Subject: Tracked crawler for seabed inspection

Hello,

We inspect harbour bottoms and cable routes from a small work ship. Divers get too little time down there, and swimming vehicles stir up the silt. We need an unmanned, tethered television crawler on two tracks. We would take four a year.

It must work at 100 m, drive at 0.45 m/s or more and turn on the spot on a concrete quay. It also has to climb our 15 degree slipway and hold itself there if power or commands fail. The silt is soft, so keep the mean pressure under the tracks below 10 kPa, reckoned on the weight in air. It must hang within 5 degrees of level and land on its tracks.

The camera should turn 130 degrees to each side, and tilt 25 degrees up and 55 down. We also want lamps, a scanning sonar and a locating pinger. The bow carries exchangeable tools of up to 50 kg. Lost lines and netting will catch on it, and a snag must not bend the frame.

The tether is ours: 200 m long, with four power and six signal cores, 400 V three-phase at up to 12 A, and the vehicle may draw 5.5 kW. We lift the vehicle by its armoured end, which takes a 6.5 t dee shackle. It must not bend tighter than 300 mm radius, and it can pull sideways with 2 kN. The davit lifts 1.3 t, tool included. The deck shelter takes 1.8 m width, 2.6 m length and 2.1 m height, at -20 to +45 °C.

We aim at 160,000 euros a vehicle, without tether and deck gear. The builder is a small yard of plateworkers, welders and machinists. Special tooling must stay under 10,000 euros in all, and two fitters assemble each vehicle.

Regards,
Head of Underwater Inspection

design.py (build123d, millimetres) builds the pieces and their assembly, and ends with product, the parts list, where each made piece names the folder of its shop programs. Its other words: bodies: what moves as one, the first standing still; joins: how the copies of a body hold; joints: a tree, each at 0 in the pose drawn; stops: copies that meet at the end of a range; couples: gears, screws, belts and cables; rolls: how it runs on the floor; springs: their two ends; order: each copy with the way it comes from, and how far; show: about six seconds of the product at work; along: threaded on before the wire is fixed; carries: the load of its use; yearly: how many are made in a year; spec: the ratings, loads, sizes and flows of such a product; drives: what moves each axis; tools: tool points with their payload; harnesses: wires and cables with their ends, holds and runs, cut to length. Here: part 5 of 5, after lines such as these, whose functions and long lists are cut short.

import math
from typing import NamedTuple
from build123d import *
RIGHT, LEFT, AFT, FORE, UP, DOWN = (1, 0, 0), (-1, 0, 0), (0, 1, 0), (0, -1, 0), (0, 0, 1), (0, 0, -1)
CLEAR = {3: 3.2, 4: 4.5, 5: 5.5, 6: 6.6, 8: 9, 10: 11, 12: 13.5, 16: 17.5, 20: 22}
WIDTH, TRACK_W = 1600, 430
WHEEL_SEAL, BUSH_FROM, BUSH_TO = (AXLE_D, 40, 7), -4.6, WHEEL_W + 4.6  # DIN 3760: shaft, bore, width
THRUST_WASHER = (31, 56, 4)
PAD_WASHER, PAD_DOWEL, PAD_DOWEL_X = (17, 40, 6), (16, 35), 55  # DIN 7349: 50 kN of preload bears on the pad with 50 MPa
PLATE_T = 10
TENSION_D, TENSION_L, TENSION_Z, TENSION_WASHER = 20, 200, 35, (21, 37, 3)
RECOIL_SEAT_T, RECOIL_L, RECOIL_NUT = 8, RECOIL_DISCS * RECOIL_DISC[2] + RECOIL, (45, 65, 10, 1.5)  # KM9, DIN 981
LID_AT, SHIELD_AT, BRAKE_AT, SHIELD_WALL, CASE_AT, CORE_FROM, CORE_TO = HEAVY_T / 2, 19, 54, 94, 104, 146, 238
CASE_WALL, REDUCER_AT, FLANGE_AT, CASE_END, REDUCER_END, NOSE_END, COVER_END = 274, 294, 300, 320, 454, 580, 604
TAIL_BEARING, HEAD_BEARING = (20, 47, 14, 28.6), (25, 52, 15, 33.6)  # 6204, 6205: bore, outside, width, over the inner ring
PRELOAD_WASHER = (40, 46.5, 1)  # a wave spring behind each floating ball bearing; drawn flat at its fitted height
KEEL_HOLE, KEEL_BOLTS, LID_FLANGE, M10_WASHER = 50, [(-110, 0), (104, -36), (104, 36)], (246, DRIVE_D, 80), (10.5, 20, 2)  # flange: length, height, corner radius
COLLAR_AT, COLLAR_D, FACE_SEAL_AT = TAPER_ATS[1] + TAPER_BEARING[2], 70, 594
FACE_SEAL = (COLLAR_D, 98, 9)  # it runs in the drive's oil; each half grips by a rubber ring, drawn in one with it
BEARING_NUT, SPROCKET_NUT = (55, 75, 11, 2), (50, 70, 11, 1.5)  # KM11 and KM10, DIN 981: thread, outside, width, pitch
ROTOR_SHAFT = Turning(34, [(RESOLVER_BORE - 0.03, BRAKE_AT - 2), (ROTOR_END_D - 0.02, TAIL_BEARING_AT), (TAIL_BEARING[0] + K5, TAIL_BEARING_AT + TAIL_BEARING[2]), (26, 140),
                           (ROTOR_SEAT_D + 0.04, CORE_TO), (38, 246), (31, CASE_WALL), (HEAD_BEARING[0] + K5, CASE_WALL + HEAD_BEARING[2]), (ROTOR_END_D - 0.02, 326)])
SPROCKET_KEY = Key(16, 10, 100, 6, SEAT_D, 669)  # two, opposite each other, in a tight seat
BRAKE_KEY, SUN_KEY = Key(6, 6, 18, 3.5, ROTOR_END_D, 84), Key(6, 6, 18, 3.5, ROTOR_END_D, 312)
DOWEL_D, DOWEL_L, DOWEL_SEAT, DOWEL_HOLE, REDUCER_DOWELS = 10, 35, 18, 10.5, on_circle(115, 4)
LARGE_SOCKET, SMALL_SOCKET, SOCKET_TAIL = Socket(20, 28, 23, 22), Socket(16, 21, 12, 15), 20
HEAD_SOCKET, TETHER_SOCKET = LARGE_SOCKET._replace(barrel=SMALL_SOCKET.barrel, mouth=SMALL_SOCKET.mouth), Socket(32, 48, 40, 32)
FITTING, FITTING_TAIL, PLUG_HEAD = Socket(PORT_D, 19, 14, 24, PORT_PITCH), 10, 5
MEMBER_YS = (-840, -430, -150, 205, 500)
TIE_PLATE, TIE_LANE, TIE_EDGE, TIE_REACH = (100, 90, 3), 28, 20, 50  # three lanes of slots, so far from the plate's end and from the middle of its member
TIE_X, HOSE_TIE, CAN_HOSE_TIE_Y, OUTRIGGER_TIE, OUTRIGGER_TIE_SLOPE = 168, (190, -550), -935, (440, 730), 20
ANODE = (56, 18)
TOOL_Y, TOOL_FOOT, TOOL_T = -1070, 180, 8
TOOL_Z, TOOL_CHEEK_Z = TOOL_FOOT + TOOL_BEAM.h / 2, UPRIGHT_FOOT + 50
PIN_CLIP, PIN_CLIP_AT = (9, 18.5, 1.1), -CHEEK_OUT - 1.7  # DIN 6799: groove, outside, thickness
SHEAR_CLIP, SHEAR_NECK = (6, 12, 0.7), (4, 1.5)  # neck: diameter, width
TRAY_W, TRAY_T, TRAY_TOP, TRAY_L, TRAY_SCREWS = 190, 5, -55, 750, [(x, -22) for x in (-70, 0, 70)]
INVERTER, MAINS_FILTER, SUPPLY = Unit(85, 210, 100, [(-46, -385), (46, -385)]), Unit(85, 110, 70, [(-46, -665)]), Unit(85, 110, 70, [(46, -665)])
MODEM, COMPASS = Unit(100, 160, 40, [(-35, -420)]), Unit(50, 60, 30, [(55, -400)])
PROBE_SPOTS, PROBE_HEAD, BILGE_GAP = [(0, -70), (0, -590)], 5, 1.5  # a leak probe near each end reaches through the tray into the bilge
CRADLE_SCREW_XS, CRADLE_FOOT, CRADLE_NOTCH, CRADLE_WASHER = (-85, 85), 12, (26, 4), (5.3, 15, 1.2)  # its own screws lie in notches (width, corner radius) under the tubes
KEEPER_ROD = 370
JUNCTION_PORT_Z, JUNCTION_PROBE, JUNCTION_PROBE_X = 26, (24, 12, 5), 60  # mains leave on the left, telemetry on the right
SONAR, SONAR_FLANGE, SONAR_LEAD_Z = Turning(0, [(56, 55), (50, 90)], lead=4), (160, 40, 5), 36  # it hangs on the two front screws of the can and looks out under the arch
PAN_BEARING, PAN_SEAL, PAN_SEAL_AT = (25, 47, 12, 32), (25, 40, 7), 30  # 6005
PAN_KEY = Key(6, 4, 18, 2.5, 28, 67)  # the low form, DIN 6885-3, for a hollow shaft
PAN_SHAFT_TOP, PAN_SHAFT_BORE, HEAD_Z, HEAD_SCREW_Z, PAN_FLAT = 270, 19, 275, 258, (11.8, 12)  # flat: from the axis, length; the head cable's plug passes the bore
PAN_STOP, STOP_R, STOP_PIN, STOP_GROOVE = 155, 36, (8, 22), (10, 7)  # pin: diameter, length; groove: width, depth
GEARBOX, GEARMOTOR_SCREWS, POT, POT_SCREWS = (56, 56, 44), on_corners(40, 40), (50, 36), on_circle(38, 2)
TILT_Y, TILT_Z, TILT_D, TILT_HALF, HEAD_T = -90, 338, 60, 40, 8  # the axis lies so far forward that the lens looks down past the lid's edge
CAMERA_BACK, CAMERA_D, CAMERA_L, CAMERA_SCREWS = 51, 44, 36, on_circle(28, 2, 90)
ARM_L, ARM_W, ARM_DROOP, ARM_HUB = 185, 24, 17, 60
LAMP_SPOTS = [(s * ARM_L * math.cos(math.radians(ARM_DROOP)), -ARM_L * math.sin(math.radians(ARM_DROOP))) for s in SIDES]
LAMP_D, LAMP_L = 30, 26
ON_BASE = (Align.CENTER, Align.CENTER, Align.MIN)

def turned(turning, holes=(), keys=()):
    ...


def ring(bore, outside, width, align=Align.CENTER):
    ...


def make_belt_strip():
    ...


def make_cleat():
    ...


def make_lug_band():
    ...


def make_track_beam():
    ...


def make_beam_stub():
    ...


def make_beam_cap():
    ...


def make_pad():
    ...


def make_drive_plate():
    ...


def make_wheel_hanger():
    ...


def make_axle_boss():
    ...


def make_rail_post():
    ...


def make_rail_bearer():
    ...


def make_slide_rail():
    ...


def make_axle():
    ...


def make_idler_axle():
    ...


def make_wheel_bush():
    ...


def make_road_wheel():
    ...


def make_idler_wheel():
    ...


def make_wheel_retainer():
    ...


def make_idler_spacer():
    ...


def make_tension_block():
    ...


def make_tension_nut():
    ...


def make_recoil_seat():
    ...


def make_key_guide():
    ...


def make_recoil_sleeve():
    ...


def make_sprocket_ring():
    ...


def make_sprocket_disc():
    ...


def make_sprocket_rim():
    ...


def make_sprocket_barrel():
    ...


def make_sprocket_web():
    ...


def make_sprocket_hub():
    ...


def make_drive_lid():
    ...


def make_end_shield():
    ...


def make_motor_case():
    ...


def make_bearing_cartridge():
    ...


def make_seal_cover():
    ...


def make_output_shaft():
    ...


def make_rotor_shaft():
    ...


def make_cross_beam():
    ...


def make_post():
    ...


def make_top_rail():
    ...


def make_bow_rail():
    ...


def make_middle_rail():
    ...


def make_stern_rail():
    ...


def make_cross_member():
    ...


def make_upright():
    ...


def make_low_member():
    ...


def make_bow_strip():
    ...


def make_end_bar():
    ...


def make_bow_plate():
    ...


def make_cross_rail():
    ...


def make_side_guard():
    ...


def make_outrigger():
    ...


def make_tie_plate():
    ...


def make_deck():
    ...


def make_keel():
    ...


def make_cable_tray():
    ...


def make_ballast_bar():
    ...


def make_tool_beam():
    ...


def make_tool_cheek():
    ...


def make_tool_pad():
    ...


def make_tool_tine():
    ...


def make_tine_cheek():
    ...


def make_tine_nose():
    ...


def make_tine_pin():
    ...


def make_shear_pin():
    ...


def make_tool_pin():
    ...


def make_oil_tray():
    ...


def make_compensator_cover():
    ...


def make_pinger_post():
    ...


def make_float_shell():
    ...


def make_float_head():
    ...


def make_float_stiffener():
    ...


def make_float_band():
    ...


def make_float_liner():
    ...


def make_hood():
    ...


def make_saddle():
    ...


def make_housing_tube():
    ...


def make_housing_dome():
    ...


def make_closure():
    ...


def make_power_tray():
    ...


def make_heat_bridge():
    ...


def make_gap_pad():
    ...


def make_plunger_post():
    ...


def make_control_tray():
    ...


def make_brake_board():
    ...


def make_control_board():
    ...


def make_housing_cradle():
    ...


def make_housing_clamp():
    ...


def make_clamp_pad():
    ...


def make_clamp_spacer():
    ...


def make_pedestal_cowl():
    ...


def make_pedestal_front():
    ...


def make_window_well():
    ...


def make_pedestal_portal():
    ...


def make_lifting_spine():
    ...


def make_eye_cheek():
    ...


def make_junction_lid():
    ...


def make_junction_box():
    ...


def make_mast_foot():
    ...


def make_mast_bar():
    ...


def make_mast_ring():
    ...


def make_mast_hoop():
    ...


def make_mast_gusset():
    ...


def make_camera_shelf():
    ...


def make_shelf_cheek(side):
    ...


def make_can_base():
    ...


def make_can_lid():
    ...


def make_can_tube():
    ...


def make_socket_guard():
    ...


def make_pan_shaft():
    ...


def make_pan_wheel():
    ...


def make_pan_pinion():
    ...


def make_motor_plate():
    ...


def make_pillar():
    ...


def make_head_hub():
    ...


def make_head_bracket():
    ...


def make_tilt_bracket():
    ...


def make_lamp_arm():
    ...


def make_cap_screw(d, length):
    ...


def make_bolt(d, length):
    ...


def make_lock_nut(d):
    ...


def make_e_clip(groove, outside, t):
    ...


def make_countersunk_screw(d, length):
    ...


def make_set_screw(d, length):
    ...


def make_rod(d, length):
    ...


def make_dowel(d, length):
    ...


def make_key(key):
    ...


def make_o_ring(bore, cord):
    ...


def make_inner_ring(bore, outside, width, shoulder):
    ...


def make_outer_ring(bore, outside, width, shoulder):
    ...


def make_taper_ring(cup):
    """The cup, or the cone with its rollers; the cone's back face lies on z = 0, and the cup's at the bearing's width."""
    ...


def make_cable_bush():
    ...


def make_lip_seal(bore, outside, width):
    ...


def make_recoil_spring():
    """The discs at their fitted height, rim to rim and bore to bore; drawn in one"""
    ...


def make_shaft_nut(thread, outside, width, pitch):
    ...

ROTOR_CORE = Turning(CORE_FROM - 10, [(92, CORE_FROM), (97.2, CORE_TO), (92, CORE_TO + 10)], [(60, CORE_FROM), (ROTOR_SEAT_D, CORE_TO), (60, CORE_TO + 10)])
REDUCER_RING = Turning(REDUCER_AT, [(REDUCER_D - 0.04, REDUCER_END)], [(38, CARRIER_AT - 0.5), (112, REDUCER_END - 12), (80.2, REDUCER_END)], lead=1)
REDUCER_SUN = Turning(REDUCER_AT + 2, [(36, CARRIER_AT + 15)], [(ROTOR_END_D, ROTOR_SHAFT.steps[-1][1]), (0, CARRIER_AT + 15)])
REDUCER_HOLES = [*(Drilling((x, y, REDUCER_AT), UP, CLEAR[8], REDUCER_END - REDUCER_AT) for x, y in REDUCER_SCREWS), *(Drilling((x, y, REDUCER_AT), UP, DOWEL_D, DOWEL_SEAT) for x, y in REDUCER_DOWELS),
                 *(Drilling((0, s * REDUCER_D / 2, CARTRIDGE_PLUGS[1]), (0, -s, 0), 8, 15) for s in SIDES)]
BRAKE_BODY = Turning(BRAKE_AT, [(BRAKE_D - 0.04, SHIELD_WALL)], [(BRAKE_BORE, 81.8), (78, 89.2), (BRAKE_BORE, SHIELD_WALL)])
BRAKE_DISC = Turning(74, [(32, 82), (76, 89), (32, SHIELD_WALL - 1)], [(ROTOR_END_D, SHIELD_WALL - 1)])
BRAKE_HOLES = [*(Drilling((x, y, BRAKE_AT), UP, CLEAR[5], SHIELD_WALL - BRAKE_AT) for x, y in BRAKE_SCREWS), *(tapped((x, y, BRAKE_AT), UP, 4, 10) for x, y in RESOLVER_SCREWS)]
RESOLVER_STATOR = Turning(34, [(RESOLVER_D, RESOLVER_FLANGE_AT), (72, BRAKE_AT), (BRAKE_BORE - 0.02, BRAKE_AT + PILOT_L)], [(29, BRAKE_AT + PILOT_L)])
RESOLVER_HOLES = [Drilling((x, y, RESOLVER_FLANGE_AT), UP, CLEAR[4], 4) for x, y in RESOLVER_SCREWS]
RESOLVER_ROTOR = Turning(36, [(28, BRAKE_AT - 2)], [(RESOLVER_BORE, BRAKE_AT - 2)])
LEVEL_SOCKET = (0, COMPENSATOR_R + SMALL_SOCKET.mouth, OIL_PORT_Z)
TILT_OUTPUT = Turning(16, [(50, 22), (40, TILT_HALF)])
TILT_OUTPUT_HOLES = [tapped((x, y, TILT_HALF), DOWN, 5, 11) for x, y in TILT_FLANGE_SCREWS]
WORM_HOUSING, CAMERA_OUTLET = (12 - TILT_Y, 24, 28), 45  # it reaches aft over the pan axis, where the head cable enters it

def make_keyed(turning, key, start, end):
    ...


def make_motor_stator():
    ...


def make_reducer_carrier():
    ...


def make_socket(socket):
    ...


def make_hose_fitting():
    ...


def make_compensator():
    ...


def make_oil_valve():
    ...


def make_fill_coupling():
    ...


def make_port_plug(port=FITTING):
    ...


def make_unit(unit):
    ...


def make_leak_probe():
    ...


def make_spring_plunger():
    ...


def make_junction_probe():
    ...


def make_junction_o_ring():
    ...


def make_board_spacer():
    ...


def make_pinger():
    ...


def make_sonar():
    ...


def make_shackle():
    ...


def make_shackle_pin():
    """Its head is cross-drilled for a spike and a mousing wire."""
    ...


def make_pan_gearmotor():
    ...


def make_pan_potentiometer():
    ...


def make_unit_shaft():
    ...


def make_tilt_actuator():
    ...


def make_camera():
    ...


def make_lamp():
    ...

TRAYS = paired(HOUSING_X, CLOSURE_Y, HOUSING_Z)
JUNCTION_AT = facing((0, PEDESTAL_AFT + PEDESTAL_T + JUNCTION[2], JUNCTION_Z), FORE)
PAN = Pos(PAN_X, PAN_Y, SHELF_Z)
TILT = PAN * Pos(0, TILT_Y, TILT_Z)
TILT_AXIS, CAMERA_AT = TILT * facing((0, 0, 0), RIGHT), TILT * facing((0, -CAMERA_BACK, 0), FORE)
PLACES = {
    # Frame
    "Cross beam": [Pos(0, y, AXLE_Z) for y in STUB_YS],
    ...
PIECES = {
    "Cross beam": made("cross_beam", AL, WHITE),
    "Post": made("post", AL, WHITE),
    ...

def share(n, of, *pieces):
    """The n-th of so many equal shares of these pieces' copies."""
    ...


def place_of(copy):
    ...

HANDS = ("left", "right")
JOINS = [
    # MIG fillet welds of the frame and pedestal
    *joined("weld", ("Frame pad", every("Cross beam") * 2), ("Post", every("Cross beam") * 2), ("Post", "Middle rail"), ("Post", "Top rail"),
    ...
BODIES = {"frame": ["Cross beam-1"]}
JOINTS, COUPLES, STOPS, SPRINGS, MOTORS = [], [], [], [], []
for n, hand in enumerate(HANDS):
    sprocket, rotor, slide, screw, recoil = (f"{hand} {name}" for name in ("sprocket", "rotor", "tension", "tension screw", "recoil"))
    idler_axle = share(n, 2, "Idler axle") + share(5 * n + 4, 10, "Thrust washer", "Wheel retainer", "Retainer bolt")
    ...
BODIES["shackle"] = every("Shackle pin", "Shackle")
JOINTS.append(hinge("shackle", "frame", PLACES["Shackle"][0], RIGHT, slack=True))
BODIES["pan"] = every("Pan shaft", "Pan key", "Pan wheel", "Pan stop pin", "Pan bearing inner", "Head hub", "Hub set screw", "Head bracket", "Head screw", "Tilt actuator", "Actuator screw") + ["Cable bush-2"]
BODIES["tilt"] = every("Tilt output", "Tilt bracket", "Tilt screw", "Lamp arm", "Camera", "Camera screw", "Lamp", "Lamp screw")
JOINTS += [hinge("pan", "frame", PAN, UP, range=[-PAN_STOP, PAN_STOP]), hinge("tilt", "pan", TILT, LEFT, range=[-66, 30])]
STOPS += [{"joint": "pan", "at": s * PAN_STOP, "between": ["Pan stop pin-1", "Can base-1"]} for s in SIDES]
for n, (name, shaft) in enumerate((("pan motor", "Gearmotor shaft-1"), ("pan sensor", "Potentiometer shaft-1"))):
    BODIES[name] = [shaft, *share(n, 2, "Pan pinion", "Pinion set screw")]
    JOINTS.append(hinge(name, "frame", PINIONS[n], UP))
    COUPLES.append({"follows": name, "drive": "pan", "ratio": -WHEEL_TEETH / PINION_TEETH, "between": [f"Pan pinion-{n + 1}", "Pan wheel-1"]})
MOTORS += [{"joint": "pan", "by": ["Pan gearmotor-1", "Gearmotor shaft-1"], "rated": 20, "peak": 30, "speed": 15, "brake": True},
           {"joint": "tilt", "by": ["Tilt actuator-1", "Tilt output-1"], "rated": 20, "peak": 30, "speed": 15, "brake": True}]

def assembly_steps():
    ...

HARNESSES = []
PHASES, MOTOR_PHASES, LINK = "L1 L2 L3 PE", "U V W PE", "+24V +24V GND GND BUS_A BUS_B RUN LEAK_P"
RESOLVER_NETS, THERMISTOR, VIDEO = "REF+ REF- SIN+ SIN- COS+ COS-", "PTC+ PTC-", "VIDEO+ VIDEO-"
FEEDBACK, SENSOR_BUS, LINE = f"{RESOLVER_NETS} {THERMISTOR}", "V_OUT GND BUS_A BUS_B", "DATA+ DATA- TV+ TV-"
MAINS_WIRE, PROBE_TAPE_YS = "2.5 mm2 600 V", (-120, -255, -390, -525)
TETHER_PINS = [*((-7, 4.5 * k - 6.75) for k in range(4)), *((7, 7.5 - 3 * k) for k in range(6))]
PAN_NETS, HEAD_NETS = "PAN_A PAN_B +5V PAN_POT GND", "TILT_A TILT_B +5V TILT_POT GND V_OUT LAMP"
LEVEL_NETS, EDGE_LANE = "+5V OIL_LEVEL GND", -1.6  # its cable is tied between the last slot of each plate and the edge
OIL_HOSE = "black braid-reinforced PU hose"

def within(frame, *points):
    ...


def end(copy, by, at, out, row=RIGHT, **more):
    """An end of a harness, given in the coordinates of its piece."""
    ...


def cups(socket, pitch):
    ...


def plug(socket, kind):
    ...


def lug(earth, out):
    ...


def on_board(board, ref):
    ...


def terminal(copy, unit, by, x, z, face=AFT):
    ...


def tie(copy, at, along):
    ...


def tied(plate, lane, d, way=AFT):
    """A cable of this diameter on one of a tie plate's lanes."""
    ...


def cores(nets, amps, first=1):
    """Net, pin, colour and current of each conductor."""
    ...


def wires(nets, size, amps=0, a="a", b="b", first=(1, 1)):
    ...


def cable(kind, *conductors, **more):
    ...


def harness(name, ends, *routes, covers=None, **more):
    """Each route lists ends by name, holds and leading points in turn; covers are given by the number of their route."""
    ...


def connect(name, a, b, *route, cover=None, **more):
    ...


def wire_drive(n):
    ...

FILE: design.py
def wire_power():
    tray, last = TRAYS[0], "Board screw-4"

    def over_inverter(n, x, y, r):
        return {"by": "tape", "on": f"Inverter-{n}", "at": within(tray, (x, y, TRAY_TOP + INVERTER.h + r))[0], "along": FORE}

    tether = end("Tether socket-1", "solder", (0, 0, -SOCKET_TAIL), DOWN)
    tether["pins"] = {str(pin): at for pin, at in enumerate(within(place_of("Tether socket-1"), *((x, y, -SOCKET_TAIL) for x, y in TETHER_PINS)), 1)}
    ends = {"a": tether, "mains": cups("Junction socket-1", 4), "line": cups("Junction socket-2", 3), "in": lug("tether", RIGHT), "out": lug("outlet", RIGHT),
            "probe": end("Junction probe-1", "lead", (0, 0, JUNCTION_PROBE[2]), UP)}
    harness("Junction", ends, ["a", *within(JUNCTION_AT, (-40, -4, 20)), "mains"], ["a", *within(JUNCTION_AT, (40, 4, 24)), "line"], ["a", "in"], ["out", "mains"], ["a", "probe"],
            covers={1: "twisted"}, after="Junction socket-2",
            wires=[*wires("L1 L2 L3", MAINS_WIRE, 9.5, b="mains"), *wires("PE", MAINS_WIRE, b="in", first=(4, 1)), *wires("PE", MAINS_WIRE, a="out", b="mains", first=(1, 4)),
                   *wires(LINE, "AWG22", a="line", b="a", first=(1, 5)), *wires("LEAK_J LEAK_RET", "AWG26", a="probe", b="a", first=(1, 9))])
    for side, socket, outlet, name, kind, nets, d in ((-1, "Junction socket-1", "Large socket-2", "Mains", "4x2.5 600 V cable", PHASES, 10),
                                                      (1, "Junction socket-2", "Large socket-4", "Telemetry", "4x0.34 screened twisted-pair cable", LINE, 6.5)):
        connect(f"{name} cable", plug(socket, "M23 4"), plug(outlet, "M23 4"), (side * 260, 290, 1090), (side * 200, 430, 980), cables=cable(kind, cores(nets, 9.5), d=d))
    for earth, out, back in (("left housing", LEFT, DOWN), ("right housing", RIGHT, DOWN), ("box", RIGHT, RIGHT)):
        connect(f"{earth.capitalize()} bond", lug(earth, out), lug(f"{earth} to frame", back), wires=wires("PE", "4 mm2 600 V"))
    ends = {"a": cups("Large socket-2", 4), "b": end("Mains filter-1", "Mega-Fit 2x2", (0, 0, MAINS_FILTER.h), UP), "in": lug("inlet", RIGHT), "out": lug("filter", DOWN)}
    harness("Mains inlet", ends, ["a", over_inverter(1, -25, -320, 4.6), over_inverter(1, -25, -460, 4.6), *within(tray, (-40, -620, 72)), "b"], ["a", "in"], ["out", "h1"], covers={0: "ties"}, after=last,
            wires=[*wires("L1 L2 L3", MAINS_WIRE, 9.5), *wires("PE", MAINS_WIRE, b="in", first=(4, 1)), *wires("PE", MAINS_WIRE, a="out", first=(1, 4))])
    connect("Earth bond", lug("chassis", RIGHT), lug("tray", AFT), after=last, wires=wires("PE", MAINS_WIRE))
    connect("Supply feed", terminal("Mains filter-1", MAINS_FILTER, "Mega-Fit 2x2", 20, 22), terminal("Power supply-1", SUPPLY, "Mega-Fit 2x2", 0, 22),
            *within(tray, (10, -555, -33)), after=last, wires=wires(PHASES, MAINS_WIRE, 0.3))
    connect("24 V feed", on_board("Brake", "J1"), end("Power supply-1", "JST VH 2", (0, 0, SUPPLY.h), UP), *within(tray, (20, -225, 42)),
            over_inverter(2, 20, -320, 2.4), over_inverter(2, 20, -460, 2.4), *within(tray, (40, -630, 58)), after=last, wires=wires("VIN GND", "AWG18", 4.3))
    connect("Power link", cups("Small socket-2", 1.7), on_board("Brake", "J4"), after=last, cover="ties", wires=wires(LINK, "AWG22", 1.3))
    connect("Link cable", plug("Small socket-2", "M12 8"), plug("Small socket-4", "M12 8"), (-140, 400, 820), (-40, 395, 770), (65, 400, 820),
            cables=cable("8x0.5 screened twisted-pair cable", cores(LINK, 1.3)))


def wire_control():
    last = "Board screw-8"
    for n, (board, ref, net) in enumerate((("Brake", "J7", "LEAK_P"), ("Control", "J8", "LEAK_C"))):
        ends = {"a": on_board(board, ref), **{name: end(probe, "solder", (0, 0, PROBE_HEAD), UP, pitch=4) for name, probe in zip(("near", "far"), share(n, 2, "Leak probe"))}}
        edge = [{"by": "tape", "on": f"{('Power', 'Control')[n]} tray-1", "at": at, "along": FORE} for at in within(TRAYS[n], *((3 - TRAY_W / 2, y, TRAY_TOP + 1.3) for y in PROBE_TAPE_YS))]
        harness(f"{board} board leak probes", ends, ["a", "near"], ["near", *edge, "far"], after=f"Board screw-{4 * n + 4}",
                wires=[*wires(f"{net} GND", "AWG26", 0.01, b="near"), *wires(f"{net} GND", "AWG26", 0.01, "near", "far")])
    ends = {"a": cups("Head socket-1", 2), "b": on_board("Control", "J4"), "modem": terminal("Modem-1", MODEM, "JST XH 2", 35, 28)}
    harness("Head outlet", ends, ["a", "b"], ["a", *within(TRAYS[1], (20, -200, 30)), "modem"], covers={0: "ties", 1: "twisted"}, after=last,
            wires=[*wires(HEAD_NETS, "AWG22", 0.7), *wires(VIDEO, "AWG24", b="modem", first=(8, 1))])
    for name, socket, pitch, ref, nets, size, amps in (("Control link", "Small socket-4", 1.7, "J1", LINK, "AWG22", 1.3), ("Pan outlet", "Large socket-5", 2, "J3", PAN_NETS, "AWG22", 0.7),
                                                       ("Sonar outlet", "Small socket-5", 2, "J5", SENSOR_BUS, "AWG22", 0.2), ("Depth gauge", "Depth gauge-1", 2, "J7", "+5V DEPTH GND", "AWG26", 0.02),
                                                       ("Oil level inlet", "Small socket-6", 2, "J10", LEVEL_NETS, "AWG26", 0.02)):
        connect(name, cups(socket, pitch), on_board("Control", ref), after=last, cover="ties", wires=wires(nets, size, amps))
    connect("Modem line", cups("Large socket-4", 3), terminal("Modem-1", MODEM, "JST XH 4", -30, 28), *within(TRAYS[1], (-62, -200, 30)), after=last, cover="twisted",
            wires=wires(LINE, "AWG22"))
    connect("Modem", on_board("Control", "J2"), terminal("Modem-1", MODEM, "JST XH 4", 5, 28), after=last, wires=wires("+24V GND TXD RXD", "AWG22", 0.25))
    connect("Compass", on_board("Control", "J6"), terminal("Compass-1", COMPASS, "JST XH 4", 0, 20), after=last, cover="twisted", wires=wires("+24V GND BUS_A BUS_B", "AWG22", 0.05))


def wire_camera():
    def to_bow(lane, d):
        return [(185 + lane * TIE_LANE, 440, 780), *(tied(plate, lane, d) for plate in (4, 3, 2, 1))]

    connect("Pan cable", plug("Large socket-5", "M23 5"), plug("Can socket-1", "M12 5"), *to_bow(-1, 7), (140, -870, 606), (145, -925, 680), (190, -890, 900),
            cables=cable("5x0.34 screened cable", cores(PAN_NETS, 0.7), d=7))
    connect("Head cable", plug("Head socket-1", "M12 12"), end("Tilt actuator-1", "lead", (-TILT_Y, -WORM_HOUSING[1] / 2, 0), FORE), *to_bow(0, 6.4),
            (230, -945, 598), (370, -925, 595), *within(PAN, (0, 0, -150), (0, 0, 30), (0, 0, HEAD_Z)),
            cables=cable("9x0.25 screened twisted-pair robot cable", cores(f"{HEAD_NETS} {VIDEO}", 0.7), d=6.4))  # a torsion grade, for 360 degrees a metre each way
    connect("Sonar cable", plug("Small socket-5", "M12 4"), end("Sonar-1", "lead", (SONAR.steps[0][0] / 2, 0, SONAR_LEAD_Z), RIGHT, UP), *to_bow(1, 5.6), (225, -870, 598), (295, -890, 602), (365, -870, 670),
            tie("Outrigger-5", (OUTRIGGER_TIE[0], MEMBER_YS[0] - PLATE_T / 2 - 3.1, OUTRIGGER_TIE[1]), Vector(RIGHT).rotate(Axis.Y, -OUTRIGGER_TIE_SLOPE)), (545, -897, 762),
            cables=cable("4x0.34 screened twisted-pair cable", cores(SENSOR_BUS, 0.2), d=5.6))
    connect("Can oil hose", *(end(f"Hose fitting-{k}", "fitting", (0, 0, FITTING.mouth), UP) for k in (3, 6)), (195, -960, 520),
            tied(9, -1, 8, FORE), (220, -915, 850), cables=cable(OIL_HOSE, d=8))
    connect("Oil level cable", plug("Small socket-6", "M12 3"), end("Compensator-1", "M12 3", LEVEL_SOCKET, AFT), (120, 440, 760), *(tied(plate, EDGE_LANE, 5) for plate in (4, 3, 2)), (50, -460, 520),
            cables=cable("3x0.34 screened cable", cores(LEVEL_NETS, 0.02), d=5))
    ends = {"a": cups("Can socket-1", 2), "motor": end("Pan gearmotor-1", "lead", (-12, 0, GEARBOX[2]), UP), "pot": end("Pan potentiometer-1", "solder", (0, 0, POT[1]), UP, pitch=4)}
    harness("Pan drive", ends, ["a", *within(PAN, (-50, 40, 165)), "motor"], ["a", *within(PAN, (-45, -40, 160)), "pot"], after="Can socket-1",
            wires=[*wires("PAN_A PAN_B", "AWG22 PTFE", 0.7, b="motor"), *wires("+5V PAN_POT GND", "AWG26 PTFE", 0.01, b="pot", first=(3, 1))])
    connect("Camera loop", end("Tilt actuator-1", "mould", (CAMERA_OUTLET, WORM_HOUSING[1] / 2, 0), AFT), end("Camera-1", "lead", (0, CAMERA_D / 2, 22), AFT), *within(TILT, (0, -10, 88)),
            cables=cable("5x0.25 screened twisted-pair robot cable", cores(f"GND V_OUT LAMP {VIDEO}", 0.6), d=4.6))
    for n in range(2):
        way = Vector(*LAMP_SPOTS[n]).normalized()
        middle = Plane(CAMERA_AT * Plane(way * ARM_L / 2 + Vector(0, 0, 2.1), UP, way).location)
        connect(f"{HANDS[n].title()} lamp", end("Camera-1", "mould", way * CAMERA_D / 2 + Vector(0, 0, 6), way, UP), end(f"Lamp-{n + 1}", "lead", Vector(0, 0, 6) - way * LAMP_D / 2, -way, UP),
                tie("Lamp arm-1", middle.origin, middle.z_dir), cables=cable("2x0.25 white cable", cores("V_OUT LAMP", 0.25), d=3.6))


wire_drive(0)
wire_drive(1)
wire_power()
wire_control()
wire_camera()


def copies(name, piece):
    return [place * piece for place in PLACES[name]]


if __name__ == "__main__":
    assembly = Compound(children=[
        *copies("Cross beam", make_cross_beam()),  # Cross beam
        *copies("Post", make_post()),  # Post
        *copies("Bow rail", make_bow_rail()),  # Bow rail
        *copies("Middle rail", make_middle_rail()),  # Middle rail
        *copies("Stern rail", make_stern_rail()),  # Stern rail
        *copies("Top rail", make_top_rail()),  # Top rail
        *copies("Cross member", make_cross_member()),  # Cross member
        *copies("Upright", make_upright()),  # Upright
        *copies("Low member", make_low_member()),  # Low member
        *copies("Bow strip", make_bow_strip()),  # Bow strip
        *copies("End bar", make_end_bar()),  # End bar
        *copies("Bow plate", make_bow_plate()),  # Bow plate
        *copies("Keel", make_keel()),  # Keel
        *copies("Outrigger", make_outrigger()),  # Outrigger
        *copies("Side guard", make_side_guard()),  # Side guard
        *copies("Cross rail", make_cross_rail()),  # Cross rail
        *copies("Lifting spine", make_lifting_spine()),  # Lifting spine
        *copies("Eye cheek", make_eye_cheek()),  # Eye cheek
        *copies("Frame pad", make_pad()),  # Frame pad
        *copies("Track pad", make_pad()),  # Track pad
        *copies("Cable tray", make_cable_tray()),  # Cable tray
        *copies("Tie plate", make_tie_plate()),  # Tie plate
        *copies("Deck", make_deck()),  # Deck
        *copies("Pedestal front", make_pedestal_front()),  # Pedestal front
        *copies("Window well", make_window_well()),  # Window well
        *copies("Pedestal portal", make_pedestal_portal()),  # Pedestal portal
        *copies("Pedestal cowl", make_pedestal_cowl()),  # Pedestal cowl
        *copies("Ballast bar", make_ballast_bar()),  # Ballast bar
        *copies("Tool beam", make_tool_beam()),  # Tool beam
        *copies("Tool cheek", make_tool_cheek()),  # Tool cheek
        *copies("Tool pad", make_tool_pad()),  # Tool pad
        *copies("Tool tine", make_tool_tine()),  # Tool tine
        *copies("Tine cheek", make_tine_cheek()),  # Tine cheek
        *copies("Tine nose", make_tine_nose()),  # Tine nose
        *copies("Oil tray", make_oil_tray()),  # Oil tray
        *copies("Compensator cover", make_compensator_cover()),  # Compensator cover
        *copies("Pinger post", make_pinger_post()),  # Pinger post
        *copies("Track beam", make_track_beam()),  # Track beam
        *copies("Beam stub", make_beam_stub()),  # Beam stub
        *copies("Beam cap", make_beam_cap()),  # Beam cap
        *copies("Drive plate", make_drive_plate()),  # Drive plate
        *copies("Wheel hanger", make_wheel_hanger()),  # Wheel hanger
        *copies("Axle boss", make_axle_boss()),  # Axle boss
        *copies("Rail post", make_rail_post()),  # Rail post
        *copies("Rail bearer", make_rail_bearer()),  # Rail bearer
        *copies("Slide rail", make_slide_rail()),  # Slide rail
        *copies("Road wheel", make_road_wheel()),  # Road wheel
        *copies("Idler wheel", make_idler_wheel()),  # Idler wheel
        *copies("Wheel bush", make_wheel_bush()),  # Wheel bush
        *copies("Wheel seal", make_lip_seal(*WHEEL_SEAL)),  # Wheel seal
        *copies("Idler spacer", make_idler_spacer()),  # Idler spacer
        *copies("Axle", make_axle()),  # Axle

        *copies("Idler axle", make_idler_axle()),  # Idler axle
        *copies("Wheel retainer", make_wheel_retainer()),  # Wheel retainer
        *copies("Output shaft", make_output_shaft()),  # Output shaft
        *copies("Pan shaft", make_pan_shaft()),  # Pan shaft
        *copies("Tension block", make_tension_block()),  # Tension block
        *copies("Tension nut", make_tension_nut()),  # Tension nut
        *copies("Recoil seat", make_recoil_seat()),  # Recoil seat
        *copies("Recoil sleeve", make_recoil_sleeve()),  # Recoil sleeve
        *copies("Key guide", make_key_guide()),  # Key guide
        *copies("Pan wheel", make_pan_wheel()),  # Pan wheel
        *copies("Belt strip", make_belt_strip()),  # Belt strip
        *copies("Cleat", make_cleat()),  # Cleat
        *copies("Lug band", make_lug_band()),  # Lug band
        *copies("Sprocket hub", make_sprocket_hub()),  # Sprocket hub
        *copies("Sprocket web", make_sprocket_web()),  # Sprocket web
        *copies("Sprocket barrel", make_sprocket_barrel()),  # Sprocket barrel
        *copies("Sprocket ring", make_sprocket_ring()),  # Sprocket ring
        *copies("Sprocket disc", make_sprocket_disc()),  # Sprocket disc
        *copies("Sprocket rim", make_sprocket_rim()),  # Sprocket rim
        *copies("Motor case", make_motor_case()),  # Motor case
        *copies("End shield", make_end_shield()),  # End shield
        *copies("Drive lid", make_drive_lid()),  # Drive lid
        *copies("Bearing cartridge", make_bearing_cartridge()),  # Bearing cartridge
        *copies("Seal cover", make_seal_cover()),  # Seal cover
        *copies("Rotor shaft", make_rotor_shaft()),  # Rotor shaft
        *copies("Pan pinion", make_pan_pinion()),  # Pan pinion
        *copies("Float shell", make_float_shell()),  # Float shell
        *copies("Float head", make_float_head()),  # Float head
        *copies("Float stiffener", make_float_stiffener()),  # Float stiffener
        *copies("Float band", make_float_band()),  # Float band
        *copies("Float liner", make_float_liner()),  # Float liner
        *copies("Hood", make_hood()),  # Hood
        *copies("Saddle", make_saddle()),  # Saddle
        *copies("Shackle", make_shackle()),  # Shackle
        *copies("Shackle pin", make_shackle_pin()),  # Shackle pin
        *copies("Housing tube", make_housing_tube()),  # Housing tube
        *copies("Closure", make_closure()),  # Closure
        *copies("Housing dome", make_housing_dome()),  # Housing dome
        *copies("Power tray", make_power_tray()),  # Power tray
        *copies("Heat bridge", make_heat_bridge()),  # Heat bridge
        *copies("Gap pad", make_gap_pad()),  # Gap pad
        *copies("Plunger post", make_plunger_post()),  # Plunger post
        *copies("Control tray", make_control_tray()),  # Control tray
        *copies("Motor plate", make_motor_plate()),  # Motor plate
        *copies("Brake board", make_brake_board()),  # Brake board
        *copies("Control board", make_control_board()),  # Control board
        *copies("Housing cradle", make_housing_cradle()),  # Housing cradle
        *copies("Housing clamp", make_housing_clamp()),  # Housing clamp
        *copies("Clamp pad", make_clamp_pad()),  # Clamp pad
        *copies("Clamp spacer", make_clamp_spacer()),  # Clamp spacer
        *copies("Junction box", make_junction_box()),  # Junction box
        *copies("Junction lid", make_junction_lid()),  # Junction lid
        *copies("Mast foot", make_mast_foot()),  # Mast foot
        *copies("Mast bar", make_mast_bar()),  # Mast bar
        *copies("Mast ring", make_mast_ring()),  # Mast ring
        *copies("Mast hoop", make_mast_hoop()),  # Mast hoop
        *copies("Mast gusset", make_mast_gusset()),  # Mast gusset
        *copies("Camera shelf", make_camera_shelf()),  # Camera shelf
        *copies("Left cheek", make_shelf_cheek(-1)),  # Left cheek
        *copies("Right cheek", make_shelf_cheek(1)),  # Right cheek
        *copies("Can base", make_can_base()),  # Can base
        *copies("Can lid", make_can_lid()),  # Can lid
        *copies("Can tube", make_can_tube()),  # Can tube
        *copies("Socket guard", make_socket_guard()),  # Socket guard
        *copies("Pillar", make_pillar()),  # Pillar
        *copies("Head hub", make_head_hub()),  # Head hub
        *copies("Head bracket", make_head_bracket()),  # Head bracket
        *copies("Tilt bracket", make_tilt_bracket()),  # Tilt bracket
        *copies("Lamp arm", make_lamp_arm()),  # Lamp arm
        *copies("Tool pin", make_tool_pin()),  # Tool pin
        *copies("Tine pin", make_tine_pin()),  # Tine pin
        *copies("Shear pin", make_shear_pin()),  # Shear pin
        *copies("Motor stator", make_motor_stator()),  # Motor stator
        *copies("Motor rotor", turned(ROTOR_CORE)),  # Motor rotor
        *copies("Reducer ring", turned(REDUCER_RING, REDUCER_HOLES)),  # Reducer ring
        *copies("Reducer carrier", make_reducer_carrier()),  # Reducer carrier
        *copies("Reducer sun", make_keyed(REDUCER_SUN, SUN_KEY, REDUCER_AT, ROTOR_SHAFT.steps[-1][1])),  # Reducer sun
        *copies("Brake body", turned(BRAKE_BODY, BRAKE_HOLES)),  # Brake body
        *copies("Brake disc", make_keyed(BRAKE_DISC, BRAKE_KEY, BRAKE_AT, SHIELD_WALL)),  # Brake disc
        *copies("Resolver stator", turned(RESOLVER_STATOR, RESOLVER_HOLES)),  # Resolver stator
        *copies("Resolver rotor", turned(RESOLVER_ROTOR)),  # Resolver rotor
        *copies("Tail bearing inner", make_inner_ring(*TAIL_BEARING)),  # Tail bearing inner
        *copies("Tail bearing outer", make_outer_ring(*TAIL_BEARING)),  # Tail bearing outer
        *copies("Head bearing inner", make_inner_ring(*HEAD_BEARING)),  # Head bearing inner
        *copies("Head bearing outer", make_outer_ring(*HEAD_BEARING)),  # Head bearing outer
        *copies("Pan bearing inner", make_inner_ring(*PAN_BEARING)),  # Pan bearing inner
        *copies("Pan bearing outer", make_outer_ring(*PAN_BEARING)),  # Pan bearing outer
        *copies("Preload washer", ring(*PRELOAD_WASHER, ON_BASE)),  # Preload washer
        *copies("Taper cone", make_taper_ring(False)),  # Taper cone
        *copies("Taper cup", make_taper_ring(True)),  # Taper cup
        *copies("Bearing nut", make_shaft_nut(*BEARING_NUT)),  # Bearing nut
        *copies("Sprocket nut", make_shaft_nut(*SPROCKET_NUT)),  # Sprocket nut
        *copies("Sprocket key", make_key(SPROCKET_KEY)),  # Sprocket key
        *copies("Rotor key", make_key(SUN_KEY)),  # Rotor key
        *copies("Pan key", make_key(PAN_KEY)),  # Pan key
        *copies("Pan stop pin", make_dowel(*STOP_PIN)),  # Pan stop pin
        *copies("Pan lip seal", make_lip_seal(*PAN_SEAL)),  # Pan lip seal
        *copies("Face seal seat", ring(COLLAR_D + 2, FACE_SEAL[1] + 0.08, FACE_SEAL[2], ON_BASE)),  # Face seal seat
        *copies("Face seal ring", ring(COLLAR_D - 0.08, FACE_SEAL[1] - 4, FACE_SEAL[2], ON_BASE)),  # Face seal ring
        *copies("Case O-ring", make_o_ring(151, 3)),  # Case O-ring
        *copies("Cover O-ring", make_o_ring(90, 3)),  # Cover O-ring
        *copies("Can O-ring", make_o_ring(217, 3)),  # Can O-ring
        *copies("Closure O-ring", make_o_ring(261, 5.33)),  # Closure O-ring
        *copies("Junction O-ring", make_junction_o_ring()),  # Junction O-ring
        *copies("Motor socket", make_socket(LARGE_SOCKET)),  # Motor socket
        *copies("Large socket", make_socket(LARGE_SOCKET)),  # Large socket
        *copies("Junction socket", make_socket(LARGE_SOCKET)),  # Junction socket
        *copies("Tether socket", make_socket(TETHER_SOCKET)),  # Tether socket
        *copies("Junction probe", make_junction_probe()),  # Junction probe
        *copies("Resolver socket", make_socket(SMALL_SOCKET)),  # Resolver socket
        *copies("Small socket", make_socket(SMALL_SOCKET)),  # Small socket
        *copies("Head socket", make_socket(HEAD_SOCKET)),  # Head socket
        *copies("Can socket", make_socket(SMALL_SOCKET)),  # Can socket
        *copies("Depth gauge", make_socket(SMALL_SOCKET)),  # Depth gauge
        *copies("Hose fitting", make_hose_fitting()),  # Hose fitting
        *copies("Burst valve", make_oil_valve()),  # Burst valve
        *copies("Fill coupling", make_fill_coupling()),  # Fill coupling
        *copies("Vacuum plug", make_port_plug()),  # Vacuum plug
        *copies("Blanking plug", make_port_plug(SMALL_SOCKET)),  # Blanking plug
        *copies("Junction plug", make_port_plug()),  # Junction plug
        *copies("Bleed plug", make_port_plug()),  # Bleed plug
        *copies("Drain plug", make_port_plug()),  # Drain plug
        *copies("Compensator", make_compensator()),  # Compensator
        *copies("Pinger", make_pinger()),  # Pinger
        *copies("Anode", ring(CLEAR[6], *ANODE, ON_BASE)),  # Anode
        *copies("Housing anode", ring(CLEAR[6], *ANODE, ON_BASE)),  # Housing anode
        *copies("Thrust washer", ring(*THRUST_WASHER, ON_BASE)),  # Thrust washer
        *copies("Inverter", make_unit(INVERTER)),  # Inverter
        *copies("Mains filter", make_unit(MAINS_FILTER)),  # Mains filter
        *copies("Power supply", make_unit(SUPPLY)),  # Power supply
        *copies("Modem", make_unit(MODEM)),  # Modem
        *copies("Compass", make_unit(COMPASS)),  # Compass
        *copies("Leak probe", make_leak_probe()),  # Leak probe
        *copies("Spring plunger", make_spring_plunger()),  # Spring plunger
        *copies("Board spacer", make_board_spacer()),  # Board spacer
        *copies("Cable bush", make_cable_bush()),  # Cable bush
        *copies("Sonar", make_sonar()),  # Sonar
        *copies("Pan gearmotor", make_pan_gearmotor()),  # Pan gearmotor
        *copies("Gearmotor shaft", make_unit_shaft()),  # Gearmotor shaft
        *copies("Pan potentiometer", make_pan_potentiometer()),  # Pan potentiometer
        *copies("Potentiometer shaft", make_unit_shaft()),  # Potentiometer shaft
        *copies("Tilt actuator", make_tilt_actuator()),  # Tilt actuator
        *copies("Tilt output", turned(TILT_OUTPUT, TILT_OUTPUT_HOLES)),  # Tilt output
        *copies("Camera", make_camera()),  # Camera
        *copies("Lamp", make_lamp()),  # Lamp
        *copies("Clamp washer", ring(*M10_WASHER, ON_BASE)),  # Clamp washer
        *copies("Tension screw", make_cap_screw(TENSION_D, TENSION_L)),  # Tension screw
        *copies("Tension washer", ring(*TENSION_WASHER, ON_BASE)),  # Tension washer
        *copies("Recoil spring", make_recoil_spring()),  # Recoil spring
        *copies("Recoil nut", make_shaft_nut(*RECOIL_NUT)),  # Recoil nut
        *copies("Seat screw", make_cap_screw(8, 20)),  # Seat screw
        *copies("Clamp rod", make_rod(10, KEEPER_ROD)),  # Clamp rod
        *copies("Pad nut", make_lock_nut(16)),  # Pad nut
        *copies("Keel bolt", make_cap_screw(10, 60)),  # Keel bolt
        *copies("Keel washer", ring(*M10_WASHER, ON_BASE)),  # Keel washer
        *copies("Keel nut", make_lock_nut(10)),  # Keel nut
        *copies("Mast nut", make_lock_nut(12)),  # Mast nut
        *copies("Ballast nut", make_lock_nut(10)),  # Ballast nut
        *copies("Hood nut", make_lock_nut(10)),  # Hood nut
        *copies("Saddle nut", make_lock_nut(10)),  # Saddle nut
        *copies("Clamp nut", make_lock_nut(10)),  # Clamp nut
        *copies("Cradle washer", ring(*CRADLE_WASHER, ON_BASE)),  # Cradle washer
        *copies("Cradle screw", make_cap_screw(5, 20)),  # Cradle screw
        *copies("Shelf nut", make_lock_nut(8)),  # Shelf nut
        *copies("Pin clip", make_e_clip(*PIN_CLIP)),  # Pin clip
        *copies("Shear pin clip", make_e_clip(*SHEAR_CLIP)),  # Shear pin clip
        *copies("Pad bolt", make_bolt(16, 70)),  # Pad bolt
        *copies("Pad washer", ring(*PAD_WASHER, ON_BASE)),  # Pad washer
        *copies("Pad dowel", make_dowel(*PAD_DOWEL)),  # Pad dowel
        *copies("Mast bolt", make_bolt(12, 40)),  # Mast bolt
        *copies("Ballast bolt", make_bolt(10, 100)),  # Ballast bolt
        *copies("Retainer bolt", make_bolt(10, 25)),  # Retainer bolt
        *copies("Hood bolt", make_bolt(10, 25)),  # Hood bolt
        *copies("Saddle bolt", make_bolt(10, 25)),  # Saddle bolt
        *copies("Oil tray bolt", make_cap_screw(5, 12)),  # Oil tray bolt
        *copies("Shelf bolt", make_cap_screw(8, 20)),  # Shelf bolt
        *copies("Drive screw", make_cap_screw(12, 60)),  # Drive screw
        *copies("Tie screw", make_cap_screw(8, 110)),  # Tie screw
        *copies("Reducer screw", make_cap_screw(8, 180)),  # Reducer screw
        *copies("Reducer dowel", make_dowel(DOWEL_D, DOWEL_L)),  # Reducer dowel
        *copies("Case screw", make_cap_screw(8, 35)),  # Case screw
        *copies("Anode screw", make_cap_screw(6, 25)),  # Anode screw
        *copies("Housing anode screw", make_cap_screw(6, 25)),  # Housing anode screw
        *copies("Pinger screw", make_cap_screw(8, 25)),  # Pinger screw
        *copies("Compensator screw", make_cap_screw(8, 20)),  # Compensator screw
        *copies("Can mount screw", make_cap_screw(8, 20)),  # Can mount screw
        *copies("Can screw", make_cap_screw(6, 45)),  # Can screw
        *copies("Guard screw", make_cap_screw(4, 10)),  # Guard screw
        *copies("Cover screw", make_cap_screw(6, 35)),  # Cover screw
        *copies("Closure screw", make_cap_screw(6, 35)),  # Closure screw
        *copies("Tray screw", make_cap_screw(6, 16)),  # Tray screw
        *copies("Post screw", make_cap_screw(8, 20)),  # Post screw
        *copies("Shelf screw", make_cap_screw(6, 16)),  # Shelf screw
        *copies("Sonar screw", make_cap_screw(8, 25)),  # Sonar screw
        *copies("Brake screw", make_cap_screw(5, 50)),  # Brake screw
        *copies("Pillar screw", make_cap_screw(5, 50)),  # Pillar screw
        *copies("Junction screw", make_cap_screw(5, 20)),  # Junction screw
        *copies("Junction mount screw", make_cap_screw(8, 80)),  # Junction mount screw
        *copies("Gearmotor screw", make_cap_screw(5, 12)),  # Gearmotor screw
        *copies("Head screw", make_cap_screw(5, 16)),  # Head screw
        *copies("Actuator screw", make_cap_screw(5, 16)),  # Actuator screw
        *copies("Tilt screw", make_cap_screw(5, 16)),  # Tilt screw
        *copies("Earth screw", make_cap_screw(5, 8)),  # Earth screw
        *copies("Camera screw", make_cap_screw(4, 25)),  # Camera screw
        *copies("Lamp screw", make_cap_screw(4, 16)),  # Lamp screw
        *copies("Resolver screw", make_cap_screw(4, 12)),  # Resolver screw
        *copies("Power unit screw", make_cap_screw(4, 12)),  # Power unit screw
        *copies("Control unit screw", make_cap_screw(4, 12)),  # Control unit screw
        *copies("Potentiometer screw", make_cap_screw(4, 12)),  # Potentiometer screw
        *copies("Board screw", make_cap_screw(3, 6)),  # Board screw
        *copies("Rail screw", make_countersunk_screw(5, 20)),  # Rail screw
        *copies("Strip screw", make_countersunk_screw(5, 16)),  # Strip screw
        *copies("Axle set screw", make_set_screw(8, 12)),  # Axle set screw
        *copies("Puller hole screw", make_set_screw(10, 20)),  # Puller hole screw
        *copies("Hub set screw", make_set_screw(8, 12)),  # Hub set screw
        *copies("Pinion set screw", make_set_screw(6, 8)),  # Pinion set screw
    ])

product = {
    "name": "Tracked seabed crawler",
    "yearly": 4,
    "pieces": PIECES,
    "bodies": BODIES,
    "joins": JOINS,
    "joints": JOINTS,
    "stops": STOPS,
    "couples": COUPLES,
    "springs": SPRINGS,
    "drives": MOTORS,
    "rolls": {"along": FORE, "wheels": [["left sprocket", "Sprocket ring-1"], ["right sprocket", "Sprocket ring-3"]]},
    "tools": [{"on": "Tool beam-1", "at": [0, TOOL_Y, TOOL_Z], "payload_kg": 50}],
    "carries": [{"on": ["Tool beam-1"], "newtons": 500}],
    "harnesses": HARNESSES,
    "order": assembly_steps(),
    "show": [{"light": True, "seconds": 0.3}, {"move": {"roll": 700, "tilt": -20}, "seconds": 1.8}, {"move": {"pan": -80, "tilt": -45}, "seconds": 1},
             {"move": {"pan": 80, "tilt": 15}, "seconds": 1.5}, {"move": {"roll": 1300, "pan": 0, "tilt": 0}, "seconds": 1.6}],
    "spec": {"size": [WIDTH, None, 1880], "grams": 1100000, "volts": 400, "watts": 5500, "ip": 68,
             "flows": [{"of": "oil", "bar": 0.5, "in": place_of(f"Hose fitting-{hose}").position, "out": (place_of(f"Bleed plug-{bleed}") * Pos(0, 0, -FITTING_TAIL - 1)).position}
                       for hose, bleed in ((4, 1), (6, 5))]},
}
